We integrate transfer cells for metalworking lines and adapt each one to a customer's floor.
We need a three-axis gantry manipulator, with its gripper, to move flanged blanks between stations.

1. Volume is 60 a year. Works cost should stay under €40,000 each, without the control cabinet.
2. Blanks weigh up to 100 kg. Flanges are 565 to 600 mm across and 10 to 20 mm thick, bodies at least 90 mm deep, bores 150 to 400 mm. Stations hold the flange's underside 1.05 m above the floor.
3. Travel is 2.6 m along the line, 2.85 m across and 1.0 m vertically, at 1.4, 1.4 and 1.0 m/s. A full horizontal stroke takes at most 3 s.
4. It returns to a taught point within 0.3 mm.
5. It fits a bay 4.7 m wide, 5.3 m long and 4.5 m high, moving parts included.
6. Both ends of the bay stay open for conveyors, 3.0 m wide and 1.5 m high.
7. It reaches site in pieces up to 4.6 m long and 600 kg, and stands on floors up to 8 mm out of level.
8. The tool joint follows ISO 9409-1-125-6-M10, so customers can fit other grippers.
9. Supply is 400 V three-phase, for motors totalling at most 7.5 kW, and air at 6 bar.
10. A blank stays held if the air fails. An emergency stop from full speed takes under 300 mm, also when the mains fail. Running into any end of travel at full speed and load, with the drive still pushing, does no damage.
11. It works two shifts a day among chips and coolant mist.
12. The maker is a steel fabricator with a machine shop. The longest piece it can machine is 4.5 m, and there is no budget for dies or patterns.

# The design

**What the blank and the clock ask for**

I allow 65 kg for the ram, 45 kg for the gripper and 100 kg for the blank, so the lift holds 210 kg, or 2.06 kN. With the carriage, about 300 kg crosses the bridge. Motor inertia raises that to about 350 kg on the cross axis, and to 800 kg for the whole bridge.

At 1.4 m/s, 2.85 m in 3 s leaves 0.96 s each for speeding up and slowing down. That takes 1.45 m/s², or 0.5 kN. The long axis needs 1.2 m/s², or 1.0 kN.

**Keeping the floor open**

| Choice | Taken | Passed over, and why |
|---|---|---|
| Layout | Four columns, two raised runways, one bridge | An arm at the middle of one side needs √(1.425² + 2.6²) = 2.96 m of reach, and its base takes floor |
| Travel drive | Rack and pinion | A 40 mm screw of 40 mm lead must turn at 2,100 rpm; over 3.4 m it whips below 950, even with both ends clamped |
| Bridge drive | A motor at each end | With one, the carriage at the far end puts 300 kg × 7.5 m/s² × 3.3 m = 7.4 kN·m on two pairs of blocks 423 mm apart, about 9 kN a block |
| Lift | Motor and brake, no counterbalance | A counterbalance adds mass and cost, and the motor holds the load within its rating |
| Grip | Air cylinder and links | A fifth servo adds a drive and a cable, and the motors already total 7.5 kW |

**A frame that resists from above and outside**

Diagonals across the ends would close the openings. High tie bars and stiff columns do that work. If two 160 × 6 mm columns alone take the carriage's 3.0 kN peak, they bend 2.1 mm; 120 mm tube would bend about 2.5 times as far.

Along the line, an end stop can push a runway with about 12 kN. Struts on the outside of the columns cut the bending stress from about 74 to 46 MPa.

Each runway is 200 × 120 × 8 mm. Under 5 kN from one end of the bridge it would sag 2.0 mm over 3.6 m. Knee braces shorten the free span to 1.14 m. I estimate that about 0.5 mm of sag remains, as the braces shorten and the columns bend.

The bridge is 300 × 200 × 6 mm and sags 2.94 kN × 3.8³ / 48EI = 0.21 mm. A 200 mm square tube would sag 0.55 mm and could not hold rails 190 mm apart.

**Force at the racks**

Pinions have a 31.8 mm pitch radius and move 200 mm a turn.

| Axis | Needed | Motor and reducer | Rated force | Speed |
|---|---|---|---|---|
| Along | 1.0 kN | 2 × 4.8 N·m, 7:1 | 2.0 kN | 1.4 m/s |
| Across | 0.5 kN | 4.8 N·m, 7:1 | 1.0 kN | 1.4 m/s |
| Lift | 2.06 kN to hold | 9.5 N·m, 10:1 | 2.8 kN | 1.0 m/s |

Peak force is three times rated, and the reducers must carry it. Size 35, 30 and 25 profile rails guide the three axes. Each drive stands on a slotted plate, and a jack screw sets its mesh.

**A slender ram**

The ram is a 100 × 5 mm tube. Lowered, it carries 145 kg about 1.45 m below its lower blocks. At the carriage's peak of 8.6 m/s² it bends about 2.1 mm; an 80 mm tube would bend twice that. The controller must ramp gently and let it settle before placing a blank.

**Holding a flange by form**

An 80 mm cylinder pulls 4,712 mm² × 0.6 MPa = 2.83 kN. Three pairs of links turn its 50 mm stroke into 32 mm at each jaw, with at least 1.0 kN a jaw. Open, the hooks' lips stand on a 604 mm circle, so a 600 mm flange passes with 2 mm a side. Closed, 10 mm of lip lies under the flange. The weight hangs on the lips, and a pilot check valve traps the gripping air.

**Running out of travel**

A switch trips 5 mm past the software limit. Horizontal absorbers start at 10 mm and have 50 mm of stroke. Across, one takes ½ × 350 × 1.43² + 1,000 × 0.05 = 408 J of its 620 J. Along, I estimate up to 590 J in the absorber nearest the carriage. At peak force its motor would add 2.0 kN × 0.05 m and make that 690 J, so every drive must be set to give no more than its rated force except when braking; the lift then speeds up more gently. The lift's absorbers are rated at 340 J and get an estimated 255 J at most.

**Sixty a year from stock sections**

The cost aim settles the frame: sawn tube and laser-cut plate, with milling only on welded pads and joint faces. Long weldments are stress-relieved before their seats are milled, so the rails lie straight.

| Pieces | Material | Process | What it asks |
|---|---|---|---|
| Columns, runways, bridge, ram, ties, braces | S235 tube | Sawn, drilled, welded | Straight cuts, flat joints |
| Rail and rack pads | S235 flat bar | Welded, then milled | Stock on seats and shoulders |
| Feet, heads, soles, saddles, drive plates | S235 plate | Laser-cut, then machined | Flat outlines |
| Carriage plates and cheeks | Aluminium 6061-T6 | Milled | Few set-ups; light on the bridge |
| Trays, hood, tower, guards | Mostly DC01 sheet | Laser-cut, folded | Open bends |
| Drum, lid, pilot boss | Aluminium 6061-T6 | Turned | Seats cut on the lathe |
| Gripper discs, ribs | Aluminium 6061-T6 | Laser-cut, machined | Dowelled joints |
| Spider, jaw slides, hooks, links | C45 | Milled, turned or laser-cut | Reamed pin holes |

Rails, racks, pinions, reducers, motors, absorbers, bellows, chains and the cylinder are bought.

**Lines, chips and oil**

Cables enter at a panel on the rear right column, rise inside it and run through the right runway. Three drag chains lead on to bridge, carriage and ram. The thickest cable, 14.5 mm, bends at 110 mm or more in the chains. Bellows cover the runway and bridge rails; the ram's rails stay bare. A timed pump feeds twelve guide blocks and four felt pinions.

**Building it on an uneven floor**

Columns stand on levelling screws with 10 mm of reach. Ties, runways and braces bolt on. The bridge goes onto its blocks and is run from end to end. Slots let the left runway follow it by 3 mm either way before it is tightened. The bridge's drives follow, then the carriage with the bridge's bellows, the ram, the gripper and the runways' bellows. The feet are grouted, and their anchors fully tightened, last. Columns on loose feet can tip, so each is propped until runways and braces are bolted, and all feet are anchored before the bridge is lifted on. The gripper comes off at the drum's lid. Before work on the lift drive, the ram must be lowered or propped.

**Check against the brief**

One need is missed, a second hold on the ram in case its brake or reducer fails; the model that follows doesn't have it, and that holds up its release.

| Need | Verdict |
|---|---|
| 1. Cost | Open, not costed; stock sections, local milling and no counterbalance serve it, but quotes and works hours must be summed against €40,000 before release |
| 2. Blanks, 100 kg, station height | Met for fit: 22 mm between pads and lips, a 140 mm boss for the bore, and the lips' upper faces reach down to 943 mm. The jaws' strength under 100 kg has to be worked out |
| 3. Travel, speed, stroke time | Met; 2.4 and 2.5 s at rated force |
| 4. 0.3 mm | To be tested; mesh and reducer lose about 0.15 mm |
| 5. Bay | Met; 4.21 × 4.76 m, 4.02 m high at full overtravel |
| 6. Openings | Met; 3.47 m wide, 1.74 m high |
| 7. Site | Met for length, 4.15 m, and level, 10 mm; the bridge is estimated at 400 kg, to be weighed |
| 8. Tool joint | Met; six M10 on a 125 mm circle, 80 mm recess, 10 mm dowel |
| 9. Supply | Met; 3 × 1.5 + 3 = 7.5 kW, and a 6 bar cylinder |
| 10. Air failure | To be tested; check valve and hooks |
| 10. Emergency stop | To be tested; 136 mm on the drives, 206 mm plus closing time on the brakes, which must close within 65 ms |
| 10. End stops | To be tested, once bridge and carriage have been weighed; only 5% spare in the long axis's absorbers, at rated force, so more weight needs larger ones. At about 20 m/s² the blank pushes on the jaws with 2.0 kN; whether they keep it must be calculated, and the grip locked if not |
| 11. Two shifts, chips | To be tested; the life of guides, racks, reducers and welds isn't calculated yet, and the ram's bare rails need a cover if chips pass the blocks' wipers |
| 12. Maker | Met; longest machined piece 4.03 m |

Some tight places stay open. At full overtravel the jaw disc clears the front tie bar by 10 mm, and the hanging conduit clears the rear one by 5 mm. Its free end can swing further than that at an end stop, so it must be shortened to end above the bar. The lift motor passes the bridge's left cap with about 7 mm. With the power off, the lift motor's brake is the only device that holds the ram. If it or the reducer fails, 210 kg can drop on someone, so a spring-applied clamp on a ram rail must be able to hold the load by itself; its size, room and cost have to be worked out, and its grip proved on an oily rail.

design.py (build123d, millimetres) builds the pieces and their assembly, and ends with product, the parts list, where each made piece names the folder of its shop programs. Its other words: bodies: what moves as one, the first standing still; joins: how the copies of a body hold; joints: a tree, each at 0 in the pose drawn; loops: pins that close a linkage; couples: gears, screws, belts and cables; cables: drawn only; order: each copy with the way it comes from, and how far; show: about six seconds of the product at work; stands: false if it is held, hung or bolted down; mounted: what a wall, door or bench holds; slings: cloth or cord fast to two bodies; carries: the load of its use; yearly: how many are made in a year; spec: the ratings, loads, sizes and flows of such a product; drives: what moves each axis; tools: tool points with their payload. Part 1 of 5:

FILE: design.py
"""Three-axis servo gantry manipulator with a three-jaw gripper.

Axis X slides the bridge along y, axis Y the carriage along x, axis Z the ram along z.
"""
from functools import cache
from itertools import accumulate
from math import acos, asin, atan, ceil, cos, degrees, hypot, pi, radians, sin, sqrt, tan
from types import SimpleNamespace as Sizes

from build123d import *


# At the end of their absorbers' stroke the jaw disc still clears the front tie bar and the knee braces, and the hanging conduit the rear tie bar.
X_RANGE, Y_RANGE, Z_RANGE, GRIP_STROKE = (-920, 1680), (-1120, 1730), (0, 1000), 50
TO_SWITCH, TO_ABSORBER = 5, 10  # overtravel past the software limit; Z meets its absorbers at the switch

# ---------------------------------------------------------------- columns: -y is the side of the strut
SPAN, BAY = 3800, 3600  # column centres across and along
COLUMN, COLUMN_WALL, COLUMN_TOP = 160, 6, 2120
FOOT_W, FOOT_OUT, FOOT_IN, FOOT_T = 330, 580, 220, 20
FOOT_HOLE_X, ANCHOR_HOLE, ANCHOR_Y, LEVEL_Y, LEVEL_RISE = 125, 22, (-535, -180, 175), (-430, 90), 10  # holes for M20 floor anchors
HEAD_W, HEAD_OUT, HEAD_IN, HEAD_T, SOLE_T = 290, 160, 210, 18, 12
HEAD_BOLT_X, HEAD_BOLT_Y, HEAD_HOLE = 122, (-120, 25, 170), 80
GAUGE_SLOT = 6  # slots in sole plates and brace heads, by which the left runway is set to the bridge before it is tightened
GUSSET_W, GUSSET_H, GUSSET_T, GUSSET_LAND = 65, 190, 10, 12
BAR, BAR_WALL = 80, 4  # square tube of struts, braces and tie bars
STRUT_L, STRUT_LEAN = 900, 18
RUNG_W, RUNG_T, RUNG_Z = 60, 10, (270, 410, 550)
BRACE_L, BRACE_RISE = 1250, 25
BRACE_FOOT_W, BRACE_HEAD_W, BRACE_PLATE_L, BRACE_FOOT_T, BRACE_HEAD_T, BRACE_PAD_T = 136, 155, 250, 15, 12, 20
BRACE_BOLT_X, BRACE_BOLT_PITCH, BRACE_FOOT_Z = 57, 170, 1660
SLEEVE_D, SLEEVE_WALL, SLEEVE_HOLE = 20, 3, 20.25  # keeps the brace's bolts from crushing the column
TIE_Z, TIE_FLANGE_W, TIE_FLANGE_H, TIE_FLANGE_T, TIE_PAD_T = 1820, 120, 160, 12, 15
TIE_BOLT_W, TIE_BOLT_H = 80, 122
PANEL_W, PANEL_H, PANEL_T, PANEL_Z = 130, 340, 5, 1320  # socket panel on the rear right column
WINDOW_W, WINDOW_H, PANEL_SCREW_X, PANEL_SCREW_Z = 96, 300, 57, 150
SERVO_SOCKETS = [(-24, -120), (24, -120), (-24, -60), (24, -60)]
SIGNAL_SOCKETS, AIR_SOCKET, STOP_BUTTON, STOP_HOLE = [(-24, 0), (0, 50)], (24, 0), (0, 115), 22.5
BOND_X, BOND_Z, BOND_Y = 45, (1110, 2040), 2020  # earth screws on the feed column and under the right runway
LOCK_WASHER_T, TIE_WASHER_T, TERMINAL_T, TERMINAL_L, TERMINAL_D = 0.7, 1, 1.1, 19, 7.5
CABLE_HOLE, GROMMET_T = 50, 2

# ---------------------------------------------------------------- guides and racks
GUIDE_35 = Sizes(w=34, h=29, waist=25, pitch=80, screw=8, sink=12, top=55, gap=7.5, block_w=70, block_l=112.4, steel_l=80, bolts=(50, 50), thread=8, deep=12, port=39)
GUIDE_30 = Sizes(w=28, h=26, waist=20.5, pitch=80, screw=8, sink=12, top=45, gap=6, block_w=60, block_l=97.4, steel_l=70, bolts=(40, 40), thread=8, deep=10, port=36)
GUIDE_25 = Sizes(w=23, h=22, waist=16.6, pitch=60, screw=6, sink=9, top=40, gap=5.5, block_w=48, block_l=84, steel_l=58, bolts=(35, 35), thread=6, deep=8, port=30)
GUIDE_20 = Sizes(w=20, h=17.5, waist=14.6, pitch=60, screw=5, sink=8.5, top=30, gap=4.6, block_w=44, block_l=77.5, steel_l=50.5, bolts=(36, 32), thread=5, deep=6, port=None)
RAIL_SEAT, SHOULDER_H, SHOULDER_W, RAIL_PAD_W, RACK_PAD_W = 15, 3, 7, {34: 45, 28: 40}, 25  # milled pads under the rails
MODULE, TOOTH_PITCH, PRESSURE_ANGLE, BACKLASH = 2, 20 / 3, 20, 0.1  # helical rack, 150 teeth a metre
HELIX = acos(pi * MODULE / TOOTH_PITCH)
RACK, RACK_L, RACK_HOLE_PITCH, RACK_HOLE_Y = 24, 3500, 125, 13
PINION_TEETH, PINION_W, PINION_HUB, PINION_L = 30, 26, 50, 40
PINION_R = PINION_TEETH * TOOTH_PITCH / 2 / pi
OILER_TEETH, OILER_W, OILER_OFFSET, OILER_NECK, OILER_PIN = 18, 18, 60, 25, 12  # felt pinion
OILER_R = OILER_TEETH * TOOTH_PITCH / 2 / pi
FLAG_L, FLAG_W, FLAG_H, X_FLAG_H, FLAG_BOLTS = 70, 14, 25, 40, 22  # a flag covers its own limit switch, and not the other, until the absorber is home
SENSOR_D, SENSOR_L, SENSOR_GAP = 12, 70, 2
OIL_BLOCK_L, OIL_BLOCK_W, OIL_BLOCK_H, OUTLET_PITCH, OUTLET_L, OIL_FITTING_L = 70, 20, 18, 10, 8, 16

# ---------------------------------------------------------------- end stops, each for full speed and load with the drive still pushing at its rated force
TRAVEL_ABSORBER = Sizes(thread=33, stroke=50, body=110, threaded=110, stands=16, rod=10, head=25, head_t=12, nut=(40, 6.5), joules=620)
LIFT_ABSORBER = Sizes(thread=25, stroke=25, body=90, threaded=64, stands=14, rod=8, head=20, head_t=10, nut=(32, 8), joules=340)
ABSORBER_PITCH = 1.5
STOP_W, STOP_L, STOP_H = 25, 60, 45  # on the runways
MOUNT_W, MOUNT_L, MOUNT_H, MOUNT_AXIS, MOUNT_BOLTS = 45, 60, 65, 42, (40, 26)  # under the saddles
HOLDER_W, HOLDER_L, HOLDER_H, HOLDER_AXIS = 50, 40, 46, 22  # on the bridge
STRIKER_W, STRIKER_T, STRIKER_H, STRIKER_BOLTS = 50, 30, 55, 26  # behind the carriage

# ---------------------------------------------------------------- drives: z points away from the rack, y at its teeth
DRIVE_T, DRIVE_W, DRIVE_L, DRIVE_BOLTS, DRIVE_SLOT, DRIVE_HOLE = 15, 130, 180, (90, 156), 6, 96
LIFT_PLATE_L, LIFT_BOLTS = 210, (180, 90)
JACK_L, JACK_W, JACK_H, JACK_BOLTS, JACK_GAP = 106, 16, 16, 90, 6
REDUCER_D, REDUCER_L, ADAPTER_L, REDUCER_REACH = 120, 115, 30, 86
REDUCER_PILOT, REDUCER_PCD, REDUCER_CORE = 90, 108, 60
ANGLE_Z = 125  # input axis of the X drives' right-angle reducers
COVER_L, COVER_W, COVER_H, COVER_T, COVER_GAP = 135, 67, 62, 2, 8  # guard round an X pinion and its oiler
COVER_SPOT, COVER_FLANGE, COVER_BOLTS = (22.5, -42), 24, 60
CLAMP_X, CLAMP_Y, CLAMP_Z, CLAMP_SLIT = 20, 6, 95, 2  # the input hub's screw
SHAFT_D, KEY_W, KEY_H, KEY_L, KEY_SEAT, CAP_D, CAP_T, CAP_SINK = 32, 10, 8, 32, 5, 42, 6, 18  # key to DIN 6885 A
SERVO_130 = Sizes(flange=130, pcd=145, spigot=110, shaft=22, body=126, length=230, ratio=7)
SERVO_150 = Sizes(flange=150, pcd=170, spigot=130, shaft=28, body=148, length=250, ratio=10)
SERVO_FLANGE_T, SERVO_CAP_L, SERVO_SHAFT_L, SERVO_FINS = 12, 45, 55, 16
PLUG_D, PLUG_RISE, PLUG_L = 26, 70, 45

# ---------------------------------------------------------------- runways: measured from the top's centre line, +x outboard
RUNWAY_W, RUNWAY_H, RUNWAY_WALL, RUNWAY_ENDS = 200, 120, 8, (-1960, 2070)
RUNWAY_BOTTOM = COLUMN_TOP + HEAD_T + SOLE_T
RUNWAY_TOP = RUNWAY_BOTTOM + RUNWAY_H
VENT_D, VENT_Y, VENT_Z = 16, (-1880, -1540, -1020, -100, 580, 1050, 1880), -62
VENT_HEAD_D, VENT_HEAD_T, VENT_PLUG_L, VENT_PRESS = 22, 2, 6, 0.2
END_PLATE_W, END_PLATE_H, END_PLATE_T, END_BOLT_X, END_BOLT_Z, BULKHEAD_T = 214, 218, 10, 68, -32, 12
X_RAIL_L, X_RAIL_X, X_RAIL_Y = 3680, 20, 80
X_RACK_X, X_RACK_Y, X_RACK_SEAT = -78, 200, 20  # pitch line
X_STOP_X, X_FLAG_X = 70, -32
X_BELLOWS = Sizes(width=210, gap=3, height=72, pleat=18, folds=110, tab=90, screws=(-51, -17, 17, 51), screw_z=81)
BELLOWS_FRAME_T, CLOTH = 4, 1
TRAY_W, TRAY_T, TRAY_LIP = 144, 2, 25
X_TRAY_Y, X_TRAY_L, X_TRAY_Z, X_TRAY_WALL, X_TRAY_SCREWS, X_TRAY_SCREW_Z = 280, 1720, -92, 55, (120, 600, 1080, 1560), 40
X_OUTLET_Y, X_OUTLET_Z = 150, -60  # cable outlet of the right runway
EARTH_Y, EARTH_Z = 300, -50
CHAIN_BOND_Y = 225  # earth screw at the X chain's fixed end

# ---------------------------------------------------------------- saddles: measured from the top face under the bridge's centre
BRIDGE_Y = -170
SADDLE_T, SADDLE_HALF, SADDLE_ENDS, SADDLE_WING_X, SADDLE_WING_Y = 20, 105, (-280, 270), {-1: -290, 1: -240}, -110
SADDLE_TONGUE_X, SADDLE_TONGUE_Y, RISER_L, RISER_W, RISER_BOLTS = 245, 190, 140, 30, 60  # these carry the X chain
SADDLE_TOP = RUNWAY_TOP + RAIL_SEAT + GUIDE_35.top + SADDLE_T
X_BLOCK_Y, X_DRIVE_Y, X_SENSOR_Y, X_ABSORBER_Y = (-223, 200), 190, (-262, -232, -162), (-140, 120)  # sensors: reference, front limit, rear limit
BRIDGE_FOOT_T, BRIDGE_FOOT_L, BRIDGE_FOOT_X, BRIDGE_BOLTS, BRIDGE_DOWELS = 15, 240, {-1: -160, 1: -60}, (90, 140), 96
X_OIL_X = -160

# ---------------------------------------------------------------- bridge: measured from the middle of the beam's underside
BEAM_W, BEAM_H, BEAM_WALL, BEAM_ENDS, BEAM_CAP_T = 200, 300, 6, (-1790, 1948), 12
BEAM_BOTTOM = SADDLE_TOP + BRIDGE_FOOT_T
END_BOX_X, END_BOX_D, END_BOX_T = 1870, 90, 5
LEFT_CAP_D = 85  # ahead of the beam; the Z motor passes in front of it
HATCH_W, HATCH_H, HATCH_T, HATCH_X, HATCH_BOLTS, HAND_HOLE = 56, 220, 2, 6, (32, 200), (36, 170)
DRAIN_X, DRAIN_Y = (-715, 445, 1260), 70
Y_GUIDE_Z, Y_RAIL_GAUGE, Y_RAIL_L, Y_RAIL_X, Y_RACK_X = 143, 190, 3360, 20, 10
Y_BELLOWS = Sizes(width=296, gap=2, height=70, pleat=22, folds=80, tab=84, screws=(-120, -40, 40, 120), screw_z=76.5)
Y_TRAY_X, Y_TRAY_Y, Y_TRAY_L, Y_TRAY_PITCH, Y_TRAY_SCREW_Y, Y_FLAG_Y = 80, 4, 3720, 500, 56, -82
Y_TRAY_HOLE = 6  # for M5, wide enough for the pitch error over a tray's length
CAP_HOLE, HUB_SPOT, CAP_BOND_SPOTS = (40, 90), (-45, 150), ((60, 175), (60, 235))  # on the end caps
BEAM_OUTLET_X, BEAM_OUTLET_Z, CABLE_CLIP_X, CABLE_CLIP_Z = -890, 150, range(-1400, 1601, 500), 30
PUMP_X, PUMP_Z, PUMP_W, PUMP_H, PUMP_D, PUMP_BOLTS = -720, 170, 150, 190, 100, 130
OIL_CLIP_X, OIL_CLIP_Y = (-670, -15, 1470), -30
CLIP_WALL, CLIP_FOOT_T = 3, 2
DROP_D, DROP_X, DROP_Y, DROP_TOP, DROP_L, DROP_LEAN, DROP_BEND, DROP_TURN = 50, -990, 160, 560, 1010, 5, 110, 55
DROP_CLIPS, DROP_CLIP_BOLTS = (310, 500), 76

# ---------------------------------------------------------------- cable chains: their lines lie side by side between dividers, and bend at 7.5 diameters or more
SERVO_CABLE, LIFT_CABLE, BUS_CABLE, AIR_HOSE, PORT_HOSE, OIL_D, EARTH_STRAP, LEAD, THIN_LEAD = 12, 14.5, 8, 8, 6, 6, 6, 4, 3
LINES = {"X right": SERVO_CABLE, "X left": SERVO_CABLE, "Y": SERVO_CABLE, "Z": LIFT_CABLE, "bus": BUS_CABLE, "air": AIR_HOSE, "oil": OIL_D, "earth": EARTH_STRAP}
X_CHAIN = Sizes(w=106, h=50, r=110, pitch=67, fixed=740, moving=1000, ear_side=-1, lines=("Z", "Y", "air", "bus", "X left", "X right", "earth"))
Y_CHAIN = Sizes(w=90, h=60, r=115, pitch=67, fixed=3000, moving=790, ear_side=1, lines=("oil", "earth", "air", "Y", "Z", "bus"))
Z_CHAIN = Sizes(w=56, h=35, r=65, pitch=45, fixed=630, moving=880, ear_side=1, lines=("earth", "bus", "air"))
X_LOOP_Y, Y_LOOP_X, Z_LOOP_Z = 1060, -1075, 1960
CHAIN_SIDE, CHAIN_BAR, DIVIDER_T, EAR_W, EAR_L, EAR_T = 6, 5, 2, 14, 30, 6

# ---------------------------------------------------------------- carriage: measured from the plate's face behind the ram's axis, midway between the rails
RAM_X = -310
CARRIAGE_T, CARRIAGE_X, CARRIAGE_Z = 25, (-170, 260), (-153, 224)
CARRIAGE_Y = BRIDGE_Y - BEAM_W / 2 - RAIL_SEAT - GUIDE_30.top - CARRIAGE_T
Y_BLOCK_X, Y_DRIVE_X, Y_DRIVE_Z = (-120, 170), 180, -8
FLANGE_NOTCH_W, FLANGE_NOTCH_Z = 110, -144  # lets the tool flange pass at the top of its overtravel
CHEEK_T, SENSOR_CHEEK_T, CHEEK_X, CHEEK_Z, CHEEK_BOLT_Z, CHEEK_DOWEL_Z = 20, 36, (-120, 95), (-144, 148), (-128, -45, 45, 130), (-25, 95)
NIP_T, NIP_GAP, NIP_SCREW_Y = 3, 6, (-55, -110)  # guards over and under the Z pinion
FRONT_T, FRONT_X, FRONT_DOWEL_Z = 20, (-150, 113), (-90, 75)
BLOCK_KEY = Sizes(w=12, h=8, length=56, seat=4)  # between each pair of ram blocks, to take their side load
Z_BLOCK_Z, Z_DRIVE_Z, Z_SENSOR_Z = (-100, 105), 22, (127, 97, -88)
Z_ABSORBER_Y, Z_REAR_ABSORBER_Y, Z_ABSORBER_THREAD, Z_ABSORBER_HOLE = -105, -40, 55, 82
Y_OIL_SPOT, Z_OIL_SPOT, OIL_HOLE, OIL_HOLE_D = (25, -20), (-154, 2), (-96, -45), 20
TOWER_T, TOWER_FRONT_T, TOWER_X, TOWER_D, TOWER_Z, TOWER_TAB_Z = 3, 5, (-30, 120), 262, 232, 184
TOWER_BOLT_X, TOWER_BOLT_Z, TOWER_SENSOR_X, TOWER_HUB = (-10, 45, 100), 204, (5, 35, 100), (15, 335)
TOWER_HOLE, TOWER_HOLE_D, TOWER_OIL_HOLE, TOWER_NOTCH, POST, POST_BOLTS = (45, 270), 24, (0, 36), (52, 250, 310), 16, 150
TRIM_W, TRIM_T, BEND_RELIEF = 5, 1.5, 8
TOWER_BOND_X, TOWER_BOND_Z = (70, 95), 400  # earth screws
HUB_L, HUB_W, HUB_H, HUB_PITCH, HUB_STUB = 150, 60, 25, 28, 23

# ---------------------------------------------------------------- ram: measured from the middle of the tool flange
RAM, RAM_WALL, RAM_L, RAM_OFFSET, RAM_FOOT = 100, 5, 1380, 65, 1320
Z_SEAT, Z_PAD_W, Z_RAIL_L, Z_RAIL_GAUGE, Z_RACK_L, Z_RACK_Y, Z_RACK_Z = 10, 90, 1370, 60, 1340, 16, 700
FLANGE_D, FLANGE_T, FLANGE_PCD, FLANGE_RECESS, RECESS_DEEP, FLANGE_BORE = 160, 20, 125, 80, 6, 60  # ISO 9409-1-125-6-M10
RAM_TOP = FLANGE_T + RAM_L
RAM_PLUG_T, RAM_PLUG_BOLTS, RAM_CAP_T, RAM_CAP_X, RAM_CAP_Y, RAM_ARM_Y = 15, 64, 20, (-90, 110), (-80, 52), -245
RAM_BOND_Y = -120  # earth screw
HOOD_W, HOOD_T, HOOD_D, HOOD_H, HOOD_LEG_H, HOOD_LEG_D = 102, 3, 82, 244, 60, 38
CHEEK_D = RAM_OFFSET + RAM / 2 + Z_SEAT + GUIDE_25.top

# ---------------------------------------------------------------- gripper: measured like the ram
LID_T, DRUM_D, DRUM_WALL, DRUM_H = 20, 260, 15, 105
LID_SEAT, LID_SEAT_DEEP, LID_SPIGOT_L, LID_SPIGOT_BORE = 232, 5, 4, 212
CHANNEL_ANGLE, CHANNEL_W, CHANNEL_DEEP, COUPLING_SPREAD, COUPLING_Z = 60, 20, 12, 50, 80  # air and bus leave the lid and plug into the drum from outside
CROWN_D, CROWN_T, CROWN_HOLE, CAGE_H, DISC_D, DISC_T = 370, 20, 32, 150, 700, 15
CROWN_TOP = -LID_T - DRUM_H
DISC_TOP = CROWN_TOP - CROWN_T - CAGE_H
DISC_BOTTOM = DISC_TOP - DISC_T
GUARD_D, GUARD_WALL = 279, 3
RIB_T, RIB_IN, RIB_TOE, RIB_BOLT_TOP, RIB_BOLTS_LOW, RIB_DOWEL_R = 15, 140.5, 275, 172, (172, 246), 152
RIB_WINDOW = [(172, 24), (238, 24), (172, 128)]
WALL_W, WALL_BOLTS, WALL_SLOT_W, WALL_SLOT_H = 140, 120, 100, 15
JAW_ANGLES, WALL_ANGLES = (90, 210, 330), (30, 150, 270)
REST_BAR_R, REST_BAR_T, REST_BOLT_ANGLES, REST_ANGLES, REST_D, REST_H, REST_STUD = (255, 300), 20, (-42, 0, 42), (-24, 24), 25, 25, 12
CYLINDER, CYLINDER_L, CYLINDER_BOLTS, CYLINDER_ROD, ROD_STANDS, PORT_D, PORT_Z = 95.5, 104, 72, 20, 10, 9.73, 8.2  # ISO 21287, 80 x 50
ROD_END = CROWN_TOP - ROD_STANDS - GRIP_STROKE
PULL_ROD_D, PULL_ROD_L, ROD_THREAD, ROD_STUD, RELIEF_D, RELIEF_W, TOMMY_D = 25, 73, 12, 17, 9.4, 4, 6
SPIDER_T, SPIDER_HUB, SPIDER_R, LUG_W, LUG_R = 24, 36, 35, 16, 12
LINK_L, LINK_W, LINK_T, LINK_PLAY, PIN_D, PIN_FIT = 160, 20, 6, 0.5, 10, 0.04
PIN_HEAD_D, PIN_HEAD_T, PIN_GROOVE_D, PIN_GROOVE_W, PIN_NOSE = 16, 3, 8, 1.05, 3  # groove for a DIN 6799 clip
PIN_GRIP = LUG_W + 2 * (LINK_T + LINK_PLAY)
SLOT_R, SLOT_W = (64, 200), 34
JAW_RAIL_L, JAW_RAIL_R, JAW_ARM, JAW_T, JAW_PIN_Z, HOOK_X, JAW_NOSE = 130, 270, 96, 12, 10, 45, 60
HOOK_D, HOOK_L, HOOK_LIP_D, HOOK_LIP_T = 24, 33, 44, 8
HOOK_SEAT, HOOK_SEAT_DEEP, HOOK_SPIGOT_L = 16, 2.5, 2  # the spigot takes the grip's side load
SPIDER_Z = ROD_END - PULL_ROD_L - SPIDER_T / 2
JAW_Z = DISC_BOTTOM - GUIDE_20.top
LINK_DROP = SPIDER_Z - JAW_Z - JAW_PIN_Z
JAW_R = SPIDER_R + sqrt(LINK_L**2 - LINK_DROP**2) + JAW_ARM
JAW_TRAVEL = sqrt(LINK_L**2 - LINK_DROP**2) - sqrt(LINK_L**2 - (LINK_DROP + GRIP_STROKE) ** 2)
PILOT_D, PILOT_FIT, PILOT_L, PILOT_TIP_D, PILOT_TIP_L = 20, 0.06, 108, 17, 5  # its tip stays inside the boss
BOSS_D, BOSS_T, BOSS_NECK_D, BOSS_L, NOSE_D, NOSE_L, NOSE_TAPER = 140, 48, 70, 85, 36, 150, 5
BOSS_PCD, BOSS_FLOAT_HOLE, BOSS_DEEP, BOSS_VENT, DISC_HOLE = 100, 11, 90, 8, 40  # the boss floats on its screws, and is tightened with the rod in its bush
BUSH_D, BUSH_L, BUSH_FLANGE_D, BUSH_FLANGE_T, BUSH_PRESS = 23, 21.5, 30, 1.5, 0.06
TEE_H, CHECK_VALVE_H = 30, 40
VALVE_SPOT, VALVE_L, VALVE_W, VALVE_H, VALVE_PITCH = (82, 14), 90, 22, 40, 22
HEAD_HUB_SPOT, HEAD_HUB_L, HEAD_HUB_W, HEAD_HUB_H, HEAD_HUB_PITCH = (-82, 0), 110, 28, 24, 16
PART_SENSOR_R, PART_SENSOR_DROP, GLAND_ANGLE, GLAND_Z = 225, 35, 160, 32  # the sensor's face lies 25 to 40 over a blank, landed or carried

# ---------------------------------------------------------------- metric fasteners
PITCH = {4: 0.7, 5: 0.8, 6: 1, 8: 1.25, 10: 1.5, 12: 1.75, 16: 2}
TAP_DRILL = {4: 3.3, 5: 4.2, 6: 5, 8: 6.8, 10: 8.5, 12: 10.2, 16: 14}
CLEARANCE = {4: 4.5, 5: 5.5, 6: 6.6, 8: 9, 10: 11, 12: 13.5, 16: 17.5}
SCREW_HEAD = {4: 7, 5: 8.5, 6: 10, 8: 13, 10: 16, 12: 18, 16: 24}
HEX_KEY = {4: 3, 5: 4, 6: 5, 8: 6, 10: 8, 12: 10, 16: 14}
COUNTERBORE = {5: (9.5, 5.5), 6: (11, 7), 8: (14, 9), 10: (18, 11)}
DOWEL_D, DOWEL_L, DOWEL_HOLE, LEAD_IN, SPIGOT_FIT = 8, 24, 14, 0.5, 0.15
DIAMOND_PRESS, DIAMOND_FIT, DIAMOND_LAND, DIAMOND_ANGLE = 0.02, 0.04, 1.6, 60  # the second pin of a dowelled joint

UP, DOWN, RIGHT, LEFT, BACK, FRONT = (0, 0, 1), (0, 0, -1), (1, 0, 0), (-1, 0, 0), (0, 1, 0), (0, -1, 0)
LOW, HIGH = (Align.CENTER, Align.CENTER, Align.MIN), (Align.CENTER, Align.CENTER, Align.MAX)
SIDES = (-1, 1)


# ================================================================ places and common features
def frame(origin, z=UP, x=None):
    return Location(Plane(origin, x_dir=x or (BACK if abs(z[0]) == 1 else RIGHT), z_dir=z))


def facing(way, points):
    return [frame(point, way) for point in points]


def grid(dx, dy, z=0, way=UP):
    return facing(way, [(i * dx / 2, j * dy / 2, z) for i in SIDES for j in SIDES])


def ring(pcd, count, z=0, way=UP, start=0):
    return [Rot(0, 0, start + k * 360 / count) * frame((pcd / 2, 0, z), way) for k in range(count)]


def row(length, pitch):
    count = int((length - 16) // pitch) + 1
    return [(k - (count - 1) / 2) * pitch for k in range(count)]


def each(parents, places):
    return [parent * place for parent in parents for place in places]


def raised(places, by):
    return [place * Pos(0, 0, by) for place in places]


def turned(places):
    return [place * Rot(180, 0, 0) for place in places]


def sunk(places, size):
    return raised(places, -COUNTERBORE[size][1])


def between(x, y, radius=0, mode=Mode.ADD):
    """A rectangle of the open sketch, from x[0] to x[1] and from y[0] to y[1]."""
    with Locations((sum(x) / 2, sum(y) / 2)):
        if radius:
            RectangleRounded(abs(x[1] - x[0]), abs(y[1] - y[0]), radius, mode=mode)
        else:
            Rectangle(abs(x[1] - x[0]), abs(y[1] - y[0]), mode=mode)


def about(size):
    return -size / 2, size / 2


def bore(places, d, depth):
    with Locations(*places):
        Cylinder(d / 2, depth, align=HIGH, mode=Mode.SUBTRACT)


def blind_tap(places, size, depth):
    bore(places, size, depth)
    bore(places, TAP_DRILL[size], depth + 3 * PITCH[size])


def counterbore(places, size, thickness):
    bore(places, CLEARANCE[size], thickness)
    bore(places, *COUNTERBORE[size])


def locating_bore(places, d, depth):
    bore(places, d, depth)
    with Locations(*places):
        Cone(d / 2 - LEAD_IN, d / 2 + LEAD_IN, 2 * LEAD_IN, align=HIGH, mode=Mode.SUBTRACT)


def tube_section(w, h, wall):
    RectangleRounded(w, h, 2 * wall)
    RectangleRounded(w - 2 * wall, h - 2 * wall, wall, mode=Mode.SUBTRACT)


def folded_section(corners, t):
    """Sheet of thickness t whose middle runs through the corners, bent at an inside radius of t."""
    with BuildSketch() as section:
        with BuildLine():
            FilletPolyline(*corners, radius=1.5 * t)
        trace(line_width=t)
    return section.sketch


def turned_profile(points):
    """Half a section, as (radius, z), revolved about z into the open part."""
    with BuildSketch(Plane.XZ) as half:
        with BuildLine():
            Polyline(*points, close=True)
        make_face()
    revolve(half.sketch, Axis.Z)


# ================================================================ columns, braces and tie bars
COLUMNS = [Location((i * SPAN / 2, j * BAY / 2, 0), (0, 0, 90 + 90 * j)) for j in SIDES for i in SIDES]
LEVEL_SCREWS = facing(UP, [(i * FOOT_HOLE_X, y, 0) for y in LEVEL_Y for i in SIDES])
HEAD_BOLTS = facing(UP, [(i * HEAD_BOLT_X, y, 0) for y in HEAD_BOLT_Y for i in SIDES])
FOOT_GUSSETS = [Rot(0, 0, a) * frame((COLUMN / 2, 0, FOOT_T), FRONT) for a in (0, 90, 180)]
HEAD_GUSSETS = [Rot(0, 0, a) * frame((COLUMN / 2, 0, COLUMN_TOP), BACK) for a in (0, 90, 180, 270)]
LEAN, RISE = radians(STRUT_LEAN), radians(BRACE_RISE)
STRUT = frame((0, -COLUMN / 2 - STRUT_L * sin(LEAN), FOOT_T), (0, sin(LEAN), cos(LEAN)), (0, cos(LEAN), -sin(LEAN)))
STRUT_CROTCH = FOOT_T + STRUT_L * cos(LEAN) - BAR / 2 / sin(LEAN)
BRACE_START, BRACE_TOP = COLUMN / 2 + BRACE_FOOT_T, RUNWAY_BOTTOM - BRACE_PAD_T - BRACE_HEAD_T
BRACE = frame((0, BRACE_START, BRACE_TOP - BRACE_L * sin(RISE)), (0, cos(RISE), sin(RISE)), (0, -sin(RISE), cos(RISE)))
BRACE_FOOT = frame((0, COLUMN / 2, BRACE_FOOT_Z), FRONT)
BRACE_HEAD = frame((0, BRACE_START + BRACE_L * cos(RISE), BRACE_TOP), DOWN)
BRACE_BOLTS = grid(2 * BRACE_BOLT_X, BRACE_BOLT_PITCH)
COLUMN_BOLTS = raised(each([BRACE_FOOT], BRACE_BOLTS), COLUMN)
TIE_L = SPAN - COLUMN - 2 * (TIE_PAD_T + TIE_FLANGE_T)
TIE_FLANGES = [frame((i * TIE_L / 2, j * BAY / 2, TIE_Z), (-i, 0, 0)) for j in SIDES for i in SIDES]
TIE_BOLTS = grid(TIE_BOLT_W, TIE_BOLT_H)
PANEL = frame((0, -COLUMN / 2 - PANEL_T, PANEL_Z), FRONT)
PANEL_SCREWS = facing(UP, [(i * PANEL_SCREW_X, k * PANEL_SCREW_Z, 0) for i in SIDES for k in (-1, 0, 1)])
COLUMN_BONDS = [frame((BOND_X, -COLUMN / 2, z), FRONT, x) for z, x in zip(BOND_Z, (LEFT, RIGHT))]
BRACE_BOND = frame((-BRACE_BOLT_X, 0, 0), UP, BACK)


def spots(points, z=0):
    return facing(UP, [(x, y, z) for x, y in points])


def make_foot_plate():
    with BuildPart() as plate:
        with BuildSketch():
            between(about(FOOT_W), (-FOOT_OUT, FOOT_IN), 10)
        extrude(amount=-FOOT_T)
        bore(spots([(i * FOOT_HOLE_X, y) for y in ANCHOR_Y for i in SIDES]), ANCHOR_HOLE, FOOT_T)
        bore(LEVEL_SCREWS, 16, FOOT_T)
    return plate.part


def make_column():
    with BuildPart() as column:
        with BuildSketch(Plane.XY.offset(FOOT_T)):
            tube_section(COLUMN, COLUMN, COLUMN_WALL)
        extrude(amount=COLUMN_TOP - FOOT_T)
        bore(COLUMN_BOLTS, SLEEVE_HOLE, COLUMN)
    return column.part


def make_crush_sleeve():
    with BuildPart() as sleeve:
        with BuildSketch():
            Circle(SLEEVE_D / 2)
            Circle(SLEEVE_D / 2 - SLEEVE_WALL, mode=Mode.SUBTRACT)
        extrude(amount=-COLUMN)
    return sleeve.part


def make_feed_column():
    with BuildPart() as column:
        add(make_column())
        with BuildSketch(Plane(PANEL)):  # window behind the socket panel
            RectangleRounded(WINDOW_W, WINDOW_H, 10)
        extrude(amount=-PANEL_T - COLUMN_WALL, mode=Mode.SUBTRACT)
        bore(each([PANEL], PANEL_SCREWS), 6, PANEL_T + COLUMN_WALL)
        bore(COLUMN_BONDS, 6, COLUMN_WALL)
    return column.part


def gauge_slots(bolts, size, thickness):
    with BuildSketch() as slots:
        with Locations(*bolts):
            SlotCenterToCenter(GAUGE_SLOT, CLEARANCE[size])
    extrude(slots.sketch, -thickness, mode=Mode.SUBTRACT)


def head_outline(thickness):
    """Head and sole plates are faced after welding, and their faces stay bare, so that they carry the earth."""
    with BuildPart() as plate:
        with BuildSketch():
            between(about(HEAD_W), (-HEAD_OUT, HEAD_IN), 6)
            Circle(HEAD_HOLE / 2, mode=Mode.SUBTRACT)  # vent and cable way
        extrude(amount=-thickness)
    return plate.part


def make_head_plate():
    with BuildPart() as plate:
        add(head_outline(HEAD_T))
        bore(HEAD_BOLTS, 16, HEAD_T)
    return plate.part


def make_sole_plate():
    with BuildPart() as plate:
        add(head_outline(SOLE_T))
        gauge_slots(HEAD_BOLTS, 16, SOLE_T)
    return plate.part


def make_gusset():
    with BuildPart() as gusset:
        with BuildSketch():
            with BuildLine():  # the heel is cut away to clear the column's weld
                Polyline((GUSSET_LAND, 0), (GUSSET_W, 0), (GUSSET_W, GUSSET_LAND), (GUSSET_LAND, GUSSET_H), (0, GUSSET_H), (0, GUSSET_LAND), close=True)
            make_face()
        extrude(amount=GUSSET_T / 2, both=True)
    return gusset.part


def raking_tube(length, angle):
    """A tube between two faces that stand square to each other."""
    a = radians(angle)
    with BuildPart() as tube:
        with BuildSketch(Plane.XY.offset(-BAR)):
            tube_section(BAR, BAR, BAR_WALL)
        extrude(amount=length + 4 * BAR)
        split(bisect_by=Plane((0, 0, 0), z_dir=(sin(a), 0, -cos(a))), keep=Keep.BOTTOM)
        split(bisect_by=Plane((0, 0, length), z_dir=(cos(a), 0, sin(a))), keep=Keep.BOTTOM)
    return tube.part


def make_strut():
    return raking_tube(STRUT_L, STRUT_LEAN)


def make_knee_brace():
    return raking_tube(BRACE_L, BRACE_RISE)


def rung_length(level):
    return (STRUT_CROTCH - RUNG_Z[level]) * tan(LEAN)


def make_rung(level):
    length, slant = rung_length(level), RUNG_T / 2 * tan(LEAN)
    with BuildPart() as rung:
        with BuildSketch(Plane.YZ):
            with BuildLine():
                Polyline((0, -RUNG_T / 2), (0, RUNG_T / 2), (slant - length, RUNG_T / 2), (-slant - length, -RUNG_T / 2), close=True)
            make_face()
        extrude(amount=RUNG_W / 2, both=True)
    return rung.part


def bolted_plate(w, h, thickness, bolts, hole, vent=0, corner=6):
    with BuildPart() as plate:
        with BuildSketch():
            RectangleRounded(w, h, corner)
        extrude(amount=-thickness)
        bore(bolts, hole, thickness)
        if vent:
            bore([Pos()], vent, thickness)
    return plate.part


def make_brace_foot():
    return bolted_plate(BRACE_FOOT_W, BRACE_PLATE_L, BRACE_FOOT_T, BRACE_BOLTS, 12)


def make_brace_head():
    with BuildPart() as plate:
        add(bolted_plate(BRACE_HEAD_W, BRACE_PLATE_L, BRACE_HEAD_T, [BRACE_BOND], 6, 20))
        gauge_slots(BRACE_BOLTS, 12, BRACE_HEAD_T)
    return plate.part


def make_brace_pad():
    return bolted_plate(BRACE_HEAD_W, BRACE_PLATE_L, BRACE_PAD_T, BRACE_BOLTS, 12)


def make_tie_pad():
    return bolted_plate(TIE_FLANGE_W, TIE_FLANGE_H, TIE_PAD_T, TIE_BOLTS, 12)


def make_tie_flange():
    return bolted_plate(TIE_FLANGE_W, TIE_FLANGE_H, TIE_FLANGE_T, TIE_BOLTS, CLEARANCE[12], 20)


def make_tie_bar():
    with BuildPart() as bar:
        with BuildSketch(Plane.YZ):
            tube_section(BAR, BAR, BAR_WALL)
        extrude(amount=TIE_L / 2, both=True)
    return bar.part


def make_socket_panel():
    with BuildPart() as panel:
        add(bolted_plate(PANEL_W, PANEL_H, PANEL_T, PANEL_SCREWS, CLEARANCE[6]))
        bore(spots(SERVO_SOCKETS), 25, PANEL_T)  # M25 x 1.5
        bore(spots([*SIGNAL_SOCKETS, AIR_SOCKET]), 16, PANEL_T)  # M16 x 1.5
        bore(spots([STOP_BUTTON]), STOP_HOLE, PANEL_T)
    return panel.part


# ================================================================ pads, stops and flags of all three axes: x along the travel
MOUNT_SEAT, HOLDER_SEAT = frame((0, 0, -MOUNT_AXIS), RIGHT), frame((0, 0, HOLDER_AXIS), RIGHT)
MOUNT_SCREWS = each([Pos(-MOUNT_L / 2, 0, 0)], grid(*MOUNT_BOLTS))
STRIKER_SCREWS = spots([(-STRIKER_BOLTS / 2, 0), (STRIKER_BOLTS / 2, 0)])
TO_FLAG = TO_SWITCH + FLAG_L / 2
TO_STOP = TO_ABSORBER + TRAVEL_ABSORBER.stands + TRAVEL_ABSORBER.stroke + TRAVEL_ABSORBER.head_t


def flag_screws(height=FLAG_H):
    return spots([(-FLAG_BOLTS / 2, 0), (FLAG_BOLTS / 2, 0)], height)


def oil_port(guide):
    return frame((guide.block_l / 2, 0, guide.port), RIGHT)


def rail_holes(guide, length, z=0):
    return spots([(x, 0) for x in row(length, guide.pitch)], z)


def rack_holes(length, z=0):
    return spots([(x, RACK_HOLE_Y) for x in row(length, RACK_HOLE_PITCH)], z)


def block_holes(guide, z=0):
    return grid(*guide.bolts, guide.top + z)


def halves(length):
    return [Pos(i * length / 4, 0, 0) for i in SIDES]  # a long pad or tray lies in two lengths


def pad(length, across, shoulder, seat, holes, size):
    """A flat bar whose seat lies on z = 0, with a shoulder to lay the rail or rack against.
    The welded beam is stress-relieved and straightened to 1 mm; seat and shoulder are then milled in line through both lengths."""
    with BuildPart() as bar:
        with BuildSketch(Plane.YZ):
            between(across, (-seat, 0))
            between(shoulder, (0, SHOULDER_H))
        extrude(amount=length / 2, both=True)
        bore(holes, size, seat)
    return bar.part


def make_rail_pad(guide, length):
    edge = guide.w / 2
    return pad(length, (edge + SHOULDER_W - RAIL_PAD_W[guide.w], edge + SHOULDER_W), (edge, edge + SHOULDER_W), RAIL_SEAT, rail_holes(guide, length), guide.screw)


def make_rack_pad(length, seat):
    back = RACK - MODULE
    return pad(length, (back + SHOULDER_W - RACK_PAD_W, back + SHOULDER_W), (back, back + SHOULDER_W), seat, rack_holes(length), 6)


def make_ram_pad():
    holes = each([Pos(0, i * Z_RAIL_GAUGE / 2, 0) for i in SIDES], rail_holes(GUIDE_25, Z_RAIL_L))
    return pad(Z_RAIL_L, about(Z_PAD_W), about(Z_RAIL_GAUGE - GUIDE_25.w), Z_SEAT, holes, GUIDE_25.screw)


def make_stop_block():
    with BuildPart() as block:
        with BuildSketch():
            between((-STOP_L, 0), about(STOP_W))
        extrude(amount=STOP_H)
    return block.part


def make_absorber_mount():
    with BuildPart() as mount:
        with BuildSketch():
            between((-MOUNT_L, 0), about(MOUNT_W))
        extrude(amount=-MOUNT_H)
        bore([MOUNT_SEAT], TRAVEL_ABSORBER.thread, MOUNT_L)  # M33 x 1.5
        blind_tap(MOUNT_SCREWS, 10, 19)
    return mount.part


def make_absorber_holder():
    with BuildPart() as holder:
        with BuildSketch():
            between((-HOLDER_L, 0), about(HOLDER_W))
        extrude(amount=HOLDER_H)
        bore([HOLDER_SEAT], TRAVEL_ABSORBER.thread, HOLDER_L)  # M33 x 1.5
    return holder.part


def make_striker():
    with BuildPart() as block:
        with BuildSketch():
            Rectangle(STRIKER_W, STRIKER_T)
        extrude(amount=-STRIKER_H)
        blind_tap(STRIKER_SCREWS, 10, 19)
    return block.part


def make_switch_flag(height=FLAG_H):
    with BuildPart() as flag:
        with BuildSketch():
            Rectangle(FLAG_L, FLAG_W)
        extrude(amount=height)
        counterbore(flag_screws(height), 5, height)
    return flag.part


def make_runway_flag():
    return make_switch_flag(X_FLAG_H)


# ================================================================ drives
REDUCER = Pos(0, 0, DRIVE_T)
STRAIGHT_INPUT, ANGLE_INPUT, MOTOR = Pos(), frame((0, 0, ANGLE_Z), RIGHT), Pos(0, 0, REDUCER_L)
PINION = Pos(0, 0, DRIVE_T - REDUCER_REACH)
REDUCER_SCREWS = ring(REDUCER_PCD, 4, 0, DOWN, 45)
JACK_BLOCK = Pos(0, -DRIVE_L / 2 - JACK_GAP - JACK_W / 2, 0)
JACK_BLOCK_SCREWS = spots([(-JACK_BOLTS / 2, 0), (JACK_BOLTS / 2, 0)], JACK_H)
JACK_THREAD = frame((0, -JACK_W / 2, JACK_H / 2), FRONT)


def oiler_seat(hand, thickness):
    return frame((hand * OILER_OFFSET, PINION_R - OILER_R, -thickness))


def make_drive_plate(size=(DRIVE_W, DRIVE_L), bolts=DRIVE_BOLTS):
    with BuildPart() as plate:
        with BuildSketch():
            RectangleRounded(*size, 8)
            with GridLocations(*bolts, 2, 2):  # slots to set the mesh
                SlotCenterToCenter(DRIVE_SLOT, CLEARANCE[8], rotation=90, mode=Mode.SUBTRACT)
        extrude(amount=DRIVE_T)
        locating_bore([REDUCER], REDUCER_PILOT, DRIVE_T)
        counterbore(REDUCER_SCREWS, 8, DRIVE_T)
    return plate.part


def make_lift_plate():
    return make_drive_plate((LIFT_PLATE_L, DRIVE_W), LIFT_BOLTS)


def make_jack_block():
    with BuildPart() as block:
        with BuildSketch():
            Rectangle(JACK_L, JACK_W)
        extrude(amount=JACK_H)
        bore(JACK_BLOCK_SCREWS, CLEARANCE[6], JACK_H)
        bore([JACK_THREAD], 8, JACK_W)
    return block.part


def make_shaft_cap():
    hole, sink = CLEARANCE[8] / 2, CAP_SINK / 2
    with BuildPart() as cap:
        turned_profile([(sink, 0), (CAP_D / 2 - 1, 0), (CAP_D / 2, -1), (CAP_D / 2, -CAP_T), (hole, -CAP_T), (hole, hole - sink)])
    return cap.part


COVER_SCREWS = facing(DOWN, [(i * COVER_BOLTS / 2, -COVER_FLANGE / 2 - COVER_T, -COVER_T) for i in SIDES])
COVER_ENDS = [Pos(i * (COVER_L + COVER_T) / 2, 0, 0) for i in SIDES]


def make_pinion_guard():
    t = COVER_T / 2
    with BuildPart() as guard:
        with BuildSketch(Plane.YZ.offset(-COVER_L / 2)):
            add(folded_section([(-COVER_FLANGE, -t), (t, -t), (t, t - COVER_H), (COVER_W, t - COVER_H)], COVER_T))
        extrude(amount=COVER_L)
        bore(COVER_SCREWS, CLEARANCE[5], COVER_T)
    return guard.part


def make_guard_end():
    with BuildPart() as end:
        with BuildSketch(Plane.YZ):  # the oil line comes in over its top edge
            between((0, COVER_W), (-COVER_H, -COVER_GAP), 2 * COVER_T)
        extrude(amount=COVER_T / 2, both=True)
    return end.part


def drive_holes(drive, hand, thickness, bolts=DRIVE_BOLTS, jack=True):
    """What the plate under a drive needs: a way for the pinion, and threads for the drive plate, the oiler and the jack block."""
    bore([drive], DRIVE_HOLE, thickness)
    bore(each([drive], [*grid(*bolts), oiler_seat(hand, 0)]), 8, thickness)
    if jack:
        bore(raised(each([drive * JACK_BLOCK], JACK_BLOCK_SCREWS), -JACK_H), 6, thickness)


# ================================================================ runways
RUNWAYS = {side: Pos(side * SPAN / 2, 0, RUNWAY_TOP) for side in SIDES}
END_PLATES = [frame((0, RUNWAY_ENDS[0] - END_PLATE_T, 0), FRONT), frame((0, RUNWAY_ENDS[1] + END_PLATE_T, 0), BACK, LEFT)]
END_BOLTS = spots([(-END_BOLT_X, END_BOLT_Z), (END_BOLT_X, END_BOLT_Z)])
X_TRAY = Pos(RUNWAY_W / 2, X_TRAY_Y, X_TRAY_Z)
X_TRAY_BOLTS = facing(RIGHT, [(TRAY_T, y, X_TRAY_SCREW_Z) for y in X_TRAY_SCREWS])
X_LOOP = frame(((SPAN + RUNWAY_W + TRAY_W) / 2, X_LOOP_Y, RUNWAY_TOP + X_TRAY_Z + TRAY_T + X_CHAIN.h / 2 + X_CHAIN.r), LEFT, FRONT)
X_OUTLET = frame((RUNWAY_W / 2, X_OUTLET_Y, X_OUTLET_Z), RIGHT)
X_INLET = frame((0, BAY / 2, -RUNWAY_H), DOWN)
RUNWAY_BONDS = {-1: frame((-RUNWAY_W / 2, EARTH_Y, EARTH_Z), LEFT, DOWN), 1: frame((-BOND_X, BOND_Y, -RUNWAY_H), DOWN, LEFT)}
CHAIN_BOND = frame((RUNWAY_W / 2, CHAIN_BOND_Y, -RUNWAY_H / 4), RIGHT, DOWN)


def within(parent, places):
    return each([parent.inverse()], places)


def ear_holes(chain, moving):
    """The two screws of a chain's end bracket, on the face that is mounted, pointing out of the chain."""
    run, side = (1, chain.ear_side) if moving else (-1, -1)
    x = (chain.moving if moving else chain.fixed) - EAR_L / 2
    return facing((0, side, 0), [(x, run * chain.r + side * chain.h / 2, i * (chain.w + EAR_W) / 2) for i in SIDES])


def x_rail(side):
    return frame((side * X_RAIL_X, X_RAIL_Y, RAIL_SEAT), UP, (0, -side, 0))


def x_rack(side):
    return frame((side * X_RACK_X, X_RACK_Y, X_RACK_SEAT), UP, (0, -side, 0))


def x_stops(side):
    return [frame((side * X_STOP_X, BRIDGE_Y + y + travel + way * TO_STOP, 0), UP, (0, -way, 0)) for y, travel, way in zip(X_ABSORBER_Y, X_RANGE, SIDES)]


def x_flags(side):
    flags = [frame((side * X_FLAG_X, BRIDGE_Y + y + travel + way * TO_FLAG, 0), UP, BACK) for y, travel, way in zip(X_SENSOR_Y[1:], X_RANGE, SIDES)]
    return flags if side < 0 else flags[:1]


def runway_vents(side):
    return [frame((x * RUNWAY_W / 2, y, VENT_Z), (x, 0, 0)) for x in (SIDES if side < 0 else [-1]) for y in VENT_Y]


def make_runway(side):
    with BuildPart() as runway:
        with BuildSketch(Plane.XZ.offset(BULKHEAD_T - RUNWAY_ENDS[1])):
            with Locations((0, -RUNWAY_H / 2)):
                tube_section(RUNWAY_W, RUNWAY_H, RUNWAY_WALL)
        extrude(amount=RUNWAY_ENDS[1] - RUNWAY_ENDS[0] - 2 * BULKHEAD_T)
        bore(runway_vents(side), VENT_D, RUNWAY_WALL)
        bore(each(x_flags(side), flag_screws(0)), 5, RUNWAY_WALL)
        if side > 0:
            bore(each([X_TRAY], X_TRAY_BOLTS), 6, TRAY_T + RUNWAY_WALL)
            bore([X_INLET, X_OUTLET], CABLE_HOLE, RUNWAY_WALL)
            bore([CHAIN_BOND], 6, RUNWAY_WALL)
        bore([RUNWAY_BONDS[side]], 6, RUNWAY_WALL)
    return runway.part


def make_bulkhead():
    with BuildPart() as plate:
        with BuildSketch():
            with Locations((0, -RUNWAY_H / 2)):
                RectangleRounded(RUNWAY_W, RUNWAY_H, 2 * RUNWAY_WALL)
        extrude(amount=-BULKHEAD_T)
        bore(END_BOLTS, 10, BULKHEAD_T)
    return plate.part


def make_end_plate():
    with BuildPart() as plate:
        with BuildSketch():
            between(about(END_PLATE_W), (-RUNWAY_H, END_PLATE_H - RUNWAY_H), 4)
        extrude(amount=-END_PLATE_T)
        bore(END_BOLTS, CLEARANCE[10], END_PLATE_T)
        bore(spots([(x, X_BELLOWS.screw_z) for x in X_BELLOWS.screws]), 5, END_PLATE_T)
    return plate.part


def make_runway_tray():
    t = TRAY_T / 2
    with BuildPart() as tray:
        with BuildSketch(Plane.XZ):
            add(folded_section([(t, X_TRAY_WALL), (t, t), (TRAY_W - t, t), (TRAY_W - t, TRAY_LIP)], TRAY_T))
        extrude(amount=-X_TRAY_L)
        bore(X_TRAY_BOLTS, CLEARANCE[6], TRAY_T)
        bore(turned(within(RUNWAYS[1] * X_TRAY, each([X_LOOP], ear_holes(X_CHAIN, False)))), CLEARANCE[5], TRAY_T)
    return tray.part


# ================================================================ saddles and bridge
SADDLES = {side: Pos(side * SPAN / 2, BRIDGE_Y, SADDLE_TOP) for side in SIDES}
BRIDGE = Pos(0, BRIDGE_Y, BEAM_BOTTOM)
FOOT_BOLTS = facing(DOWN, [(k * BRIDGE_BOLTS[0], j * BRIDGE_BOLTS[1] / 2, 0) for k in (-1, 0, 1) for j in SIDES])
FOOT_DOWELS = facing(DOWN, [(i * BRIDGE_DOWELS / 2, 0, 0) for i in SIDES])
OIL_BLOCK_SCREWS = spots([(i * (OIL_BLOCK_L / 2 - 6), 0) for i in SIDES], OIL_BLOCK_H)
RISER_H = X_LOOP.position.Z + X_CHAIN.r - X_CHAIN.h / 2 - SADDLE_TOP

RISER = Pos(X_LOOP.position.X - SPAN / 2, X_LOOP_Y - X_CHAIN.moving + EAR_L / 2 - BRIDGE_Y, 0)
RISER_SCREWS = spots([(i * RISER_BOLTS / 2, 0) for i in SIDES], RISER_H)
HUB_SCREWS = spots([(0, i * (HUB_L / 2 - 7)) for i in SIDES], HUB_H)
Y_RAILS = [frame((Y_RAIL_X, -BEAM_W / 2 - RAIL_SEAT, Y_GUIDE_Z + k * Y_RAIL_GAUGE / 2), FRONT, LEFT) for k in SIDES]
Y_RACK = frame((Y_RACK_X, -BEAM_W / 2 - RAIL_SEAT, Y_GUIDE_Z + Y_DRIVE_Z + PINION_R), FRONT)
Y_HOLDERS = [frame((RAM_X + x + travel + way * TO_STOP, -BEAM_W / 2, Y_GUIDE_Z + Y_DRIVE_Z), FRONT, (-way, 0, 0)) for x, travel, way in zip(CARRIAGE_X, Y_RANGE, SIDES)]
Y_FLAGS = [Pos(RAM_X + x + travel + way * TO_FLAG, Y_FLAG_Y, BEAM_H) for x, travel, way in zip(TOWER_SENSOR_X[1:], Y_RANGE, SIDES)]
Y_TRAYS = each([Pos(Y_TRAY_X, Y_TRAY_Y, BEAM_H)], halves(Y_TRAY_L))
Y_TRAY_BOLTS = spots([(x, j * Y_TRAY_SCREW_Y) for x in row(Y_TRAY_L / 2, Y_TRAY_PITCH) for j in SIDES], TRAY_T)
Y_LOOP = frame((Y_LOOP_X, BRIDGE_Y + Y_TRAY_Y, BEAM_BOTTOM + BEAM_H + TRAY_T + Y_CHAIN.h / 2 + Y_CHAIN.r), FRONT)
LEFT_CAP, RIGHT_CAP = facing(RIGHT, [(BEAM_ENDS[0], 0, 0), (BEAM_ENDS[1] + BEAM_CAP_T, 0, 0)])
END_BOX_W = BEAM_ENDS[1] - END_BOX_X
END_BOX = Pos(END_BOX_X + END_BOX_W / 2, -BEAM_W / 2, Y_GUIDE_Z)
HATCH = frame((HATCH_X, -END_BOX_D, 0), FRONT)
HATCH_SCREWS = grid(*HATCH_BOLTS, HATCH_T)
BEAM_OUTLET = frame((BEAM_OUTLET_X, BEAM_W / 2, BEAM_OUTLET_Z), BACK)
DRAINS = facing(DOWN, [(x, DRAIN_Y, 0) for x in DRAIN_X])
CAP_BONDS = [frame((*spot, 0), UP, x) for spot, x in zip(CAP_BOND_SPOTS, (FRONT, RIGHT))]
PUMP = frame((PUMP_X, BEAM_W / 2, PUMP_Z), BACK, LEFT)
PUMP_SCREWS = grid(PUMP_BOLTS, PUMP_BOLTS, 4)
OIL_CLIPS = facing(DOWN, [(x, OIL_CLIP_Y, 0) for x in OIL_CLIP_X])
CABLE_CLIPS = [frame((x, BEAM_W / 2, CABLE_CLIP_Z), BACK, LEFT) for x in CABLE_CLIP_X]
DROP = Pos(DROP_X, DROP_Y, DROP_TOP) * Rot(0, DROP_LEAN, 0)
DROP_SEATS = [DROP * frame((0, BEAM_W / 2 - DROP_Y, -s), BACK) for s in DROP_CLIPS]
DROP_SCREWS = spots([(i * DROP_CLIP_BOLTS / 2, 0) for i in SIDES], 6)


def clip_screw(d):
    return Pos(0, d + 2 * CLIP_WALL, CLIP_FOOT_T)


def x_blocks(side):
    """The oil ports of two blocks on a rail face each other."""
    return [frame((side * X_RAIL_X, y, -SADDLE_T - GUIDE_35.top), UP, (0, -way, 0)) for y, way in zip(X_BLOCK_Y, SIDES)]


def x_drive(side):
    return frame((side * (X_RACK_X - PINION_R), X_DRIVE_Y, 0), UP, (0, -side, 0))


def x_guard(side):
    return x_drive(side) * Pos(side * COVER_SPOT[0], COVER_SPOT[1], -SADDLE_T)


def x_mounts(side):
    return [frame((side * X_STOP_X, y, -SADDLE_T), UP, (0, way, 0)) for y, way in zip(X_ABSORBER_Y, SIDES)]


def x_sensors(side):
    """Each saddle has a reference sensor; the right one carries the front limit switch, and the left one the rear."""
    reference, front, rear = X_SENSOR_Y
    return spots([(side * X_FLAG_X, y) for y in (reference, front if side > 0 else rear)])


def bridge_foot(side):
    return Pos(side * BRIDGE_FOOT_X[side], 0, 0)


def x_oil_block(side):
    return frame((side * X_OIL_X, 0, -SADDLE_T), DOWN, (0, side, 0))


def make_saddle(side):
    front, rear = SADDLE_ENDS
    with BuildPart() as saddle:
        with BuildSketch() as outline:
            between(about(2 * SADDLE_HALF), SADDLE_ENDS)
            between((0, side * SADDLE_WING_X[side]), (SADDLE_WING_Y, rear))
            if side > 0:
                between((0, SADDLE_TONGUE_X), (SADDLE_TONGUE_Y, rear))
            fillet(outline.vertices(), 12)
        extrude(amount=-SADDLE_T)
        counterbore(each(x_blocks(side), block_holes(GUIDE_35, SADDLE_T)), 8, SADDLE_T)
        counterbore(raised(each(x_mounts(side), MOUNT_SCREWS), SADDLE_T), 10, SADDLE_T)
        drive_holes(x_drive(side), side, SADDLE_T)
        bore(each([x_guard(side)], COVER_SCREWS), 5, COVER_T + SADDLE_T)
        bore(turned(each([bridge_foot(side)], FOOT_BOLTS)), CLEARANCE[12], SADDLE_T)
        bore(turned(each([bridge_foot(side)], FOOT_DOWELS)), DOWEL_D, DOWEL_HOLE)
        bore(x_sensors(side), SENSOR_D, SADDLE_T)  # M12 x 1
        bore(each([x_oil_block(side)], OIL_BLOCK_SCREWS), 5, OIL_BLOCK_H + SADDLE_T)
        for y, way in zip(SADDLE_ENDS, (FRONT, BACK)):
            blind_tap(facing(way, [(x, y, RUNWAY_TOP + X_BELLOWS.screw_z - SADDLE_TOP) for x in X_BELLOWS.screws]), 5, 10)
        if side > 0:
            bore(each([RISER], RISER_SCREWS), 6, RISER_H + SADDLE_T)
    return saddle.part


def make_chain_riser():
    with BuildPart() as riser:
        with BuildSketch():
            Rectangle(RISER_L, RISER_W)
        extrude(amount=RISER_H)
        counterbore(RISER_SCREWS, 6, RISER_H)
        blind_tap(turned(within(SADDLES[1] * RISER, each([X_LOOP], ear_holes(X_CHAIN, True)))), 5, 12)
    return riser.part


def make_bridge_beam():
    with BuildPart() as beam:
        with BuildSketch(Plane.YZ.offset(BEAM_ENDS[0])):
            with Locations((0, BEAM_H / 2)):
                tube_section(BEAM_W, BEAM_H, BEAM_WALL)
        extrude(amount=BEAM_ENDS[1] - BEAM_ENDS[0])
        bore(each(Y_TRAYS, Y_TRAY_BOLTS), 5, TRAY_T + BEAM_WALL)
        bore(turned(within(BRIDGE, each([Y_LOOP], ear_holes(Y_CHAIN, False)))), 5, TRAY_T + BEAM_WALL)
        bore(each(Y_FLAGS, flag_screws(0)), 5, BEAM_WALL)
        bore(each(OIL_CLIPS, [clip_screw(OIL_D)]) + each(CABLE_CLIPS, [clip_screw(SERVO_CABLE)]), 5, CLIP_FOOT_T + BEAM_WALL)
        bore(DRAINS, VENT_D, BEAM_WALL)
        bore(each([PUMP], PUMP_SCREWS), 6, 4 + BEAM_WALL)
        bore(each(DROP_SEATS, DROP_SCREWS), 6, 6 + BEAM_WALL)
        bore([BEAM_OUTLET], CABLE_HOLE, BEAM_WALL)
    return beam.part


def beam_cap(depth, screws):
    with BuildPart() as plate:
        with BuildSketch():
            between((-BEAM_W / 2 - depth, BEAM_W / 2), (0, BEAM_H), 4)
            with Locations(CAP_HOLE):
                Circle(CABLE_HOLE / 2, mode=Mode.SUBTRACT)
        extrude(amount=-BEAM_CAP_T)
        bore(screws, 5, BEAM_CAP_T)
    return plate.part


def make_left_cap():
    return beam_cap(LEFT_CAP_D, spots([(-BEAM_W / 2 - Y_BELLOWS.screw_z, Y_GUIDE_Z + z) for z in Y_BELLOWS.screws]))


def make_right_cap():
    with BuildPart() as plate:
        add(beam_cap(END_BOX_D, each(spots([HUB_SPOT], -HUB_H), HUB_SCREWS)))
        bore(CAP_BONDS, 6, BEAM_CAP_T)
    return plate.part


def make_bridge_foot():
    """Both feet are faced, drilled and reamed on the welded and stress-relieved beam, in the clamping in which its rail seats are milled."""
    with BuildPart() as plate:
        with BuildSketch():
            RectangleRounded(BRIDGE_FOOT_L, BEAM_W, 6)
        extrude(amount=BRIDGE_FOOT_T)
        bore(FOOT_BOLTS, 12, BRIDGE_FOOT_T)
        bore(FOOT_DOWELS, DOWEL_D, BRIDGE_FOOT_T)
    return plate.part
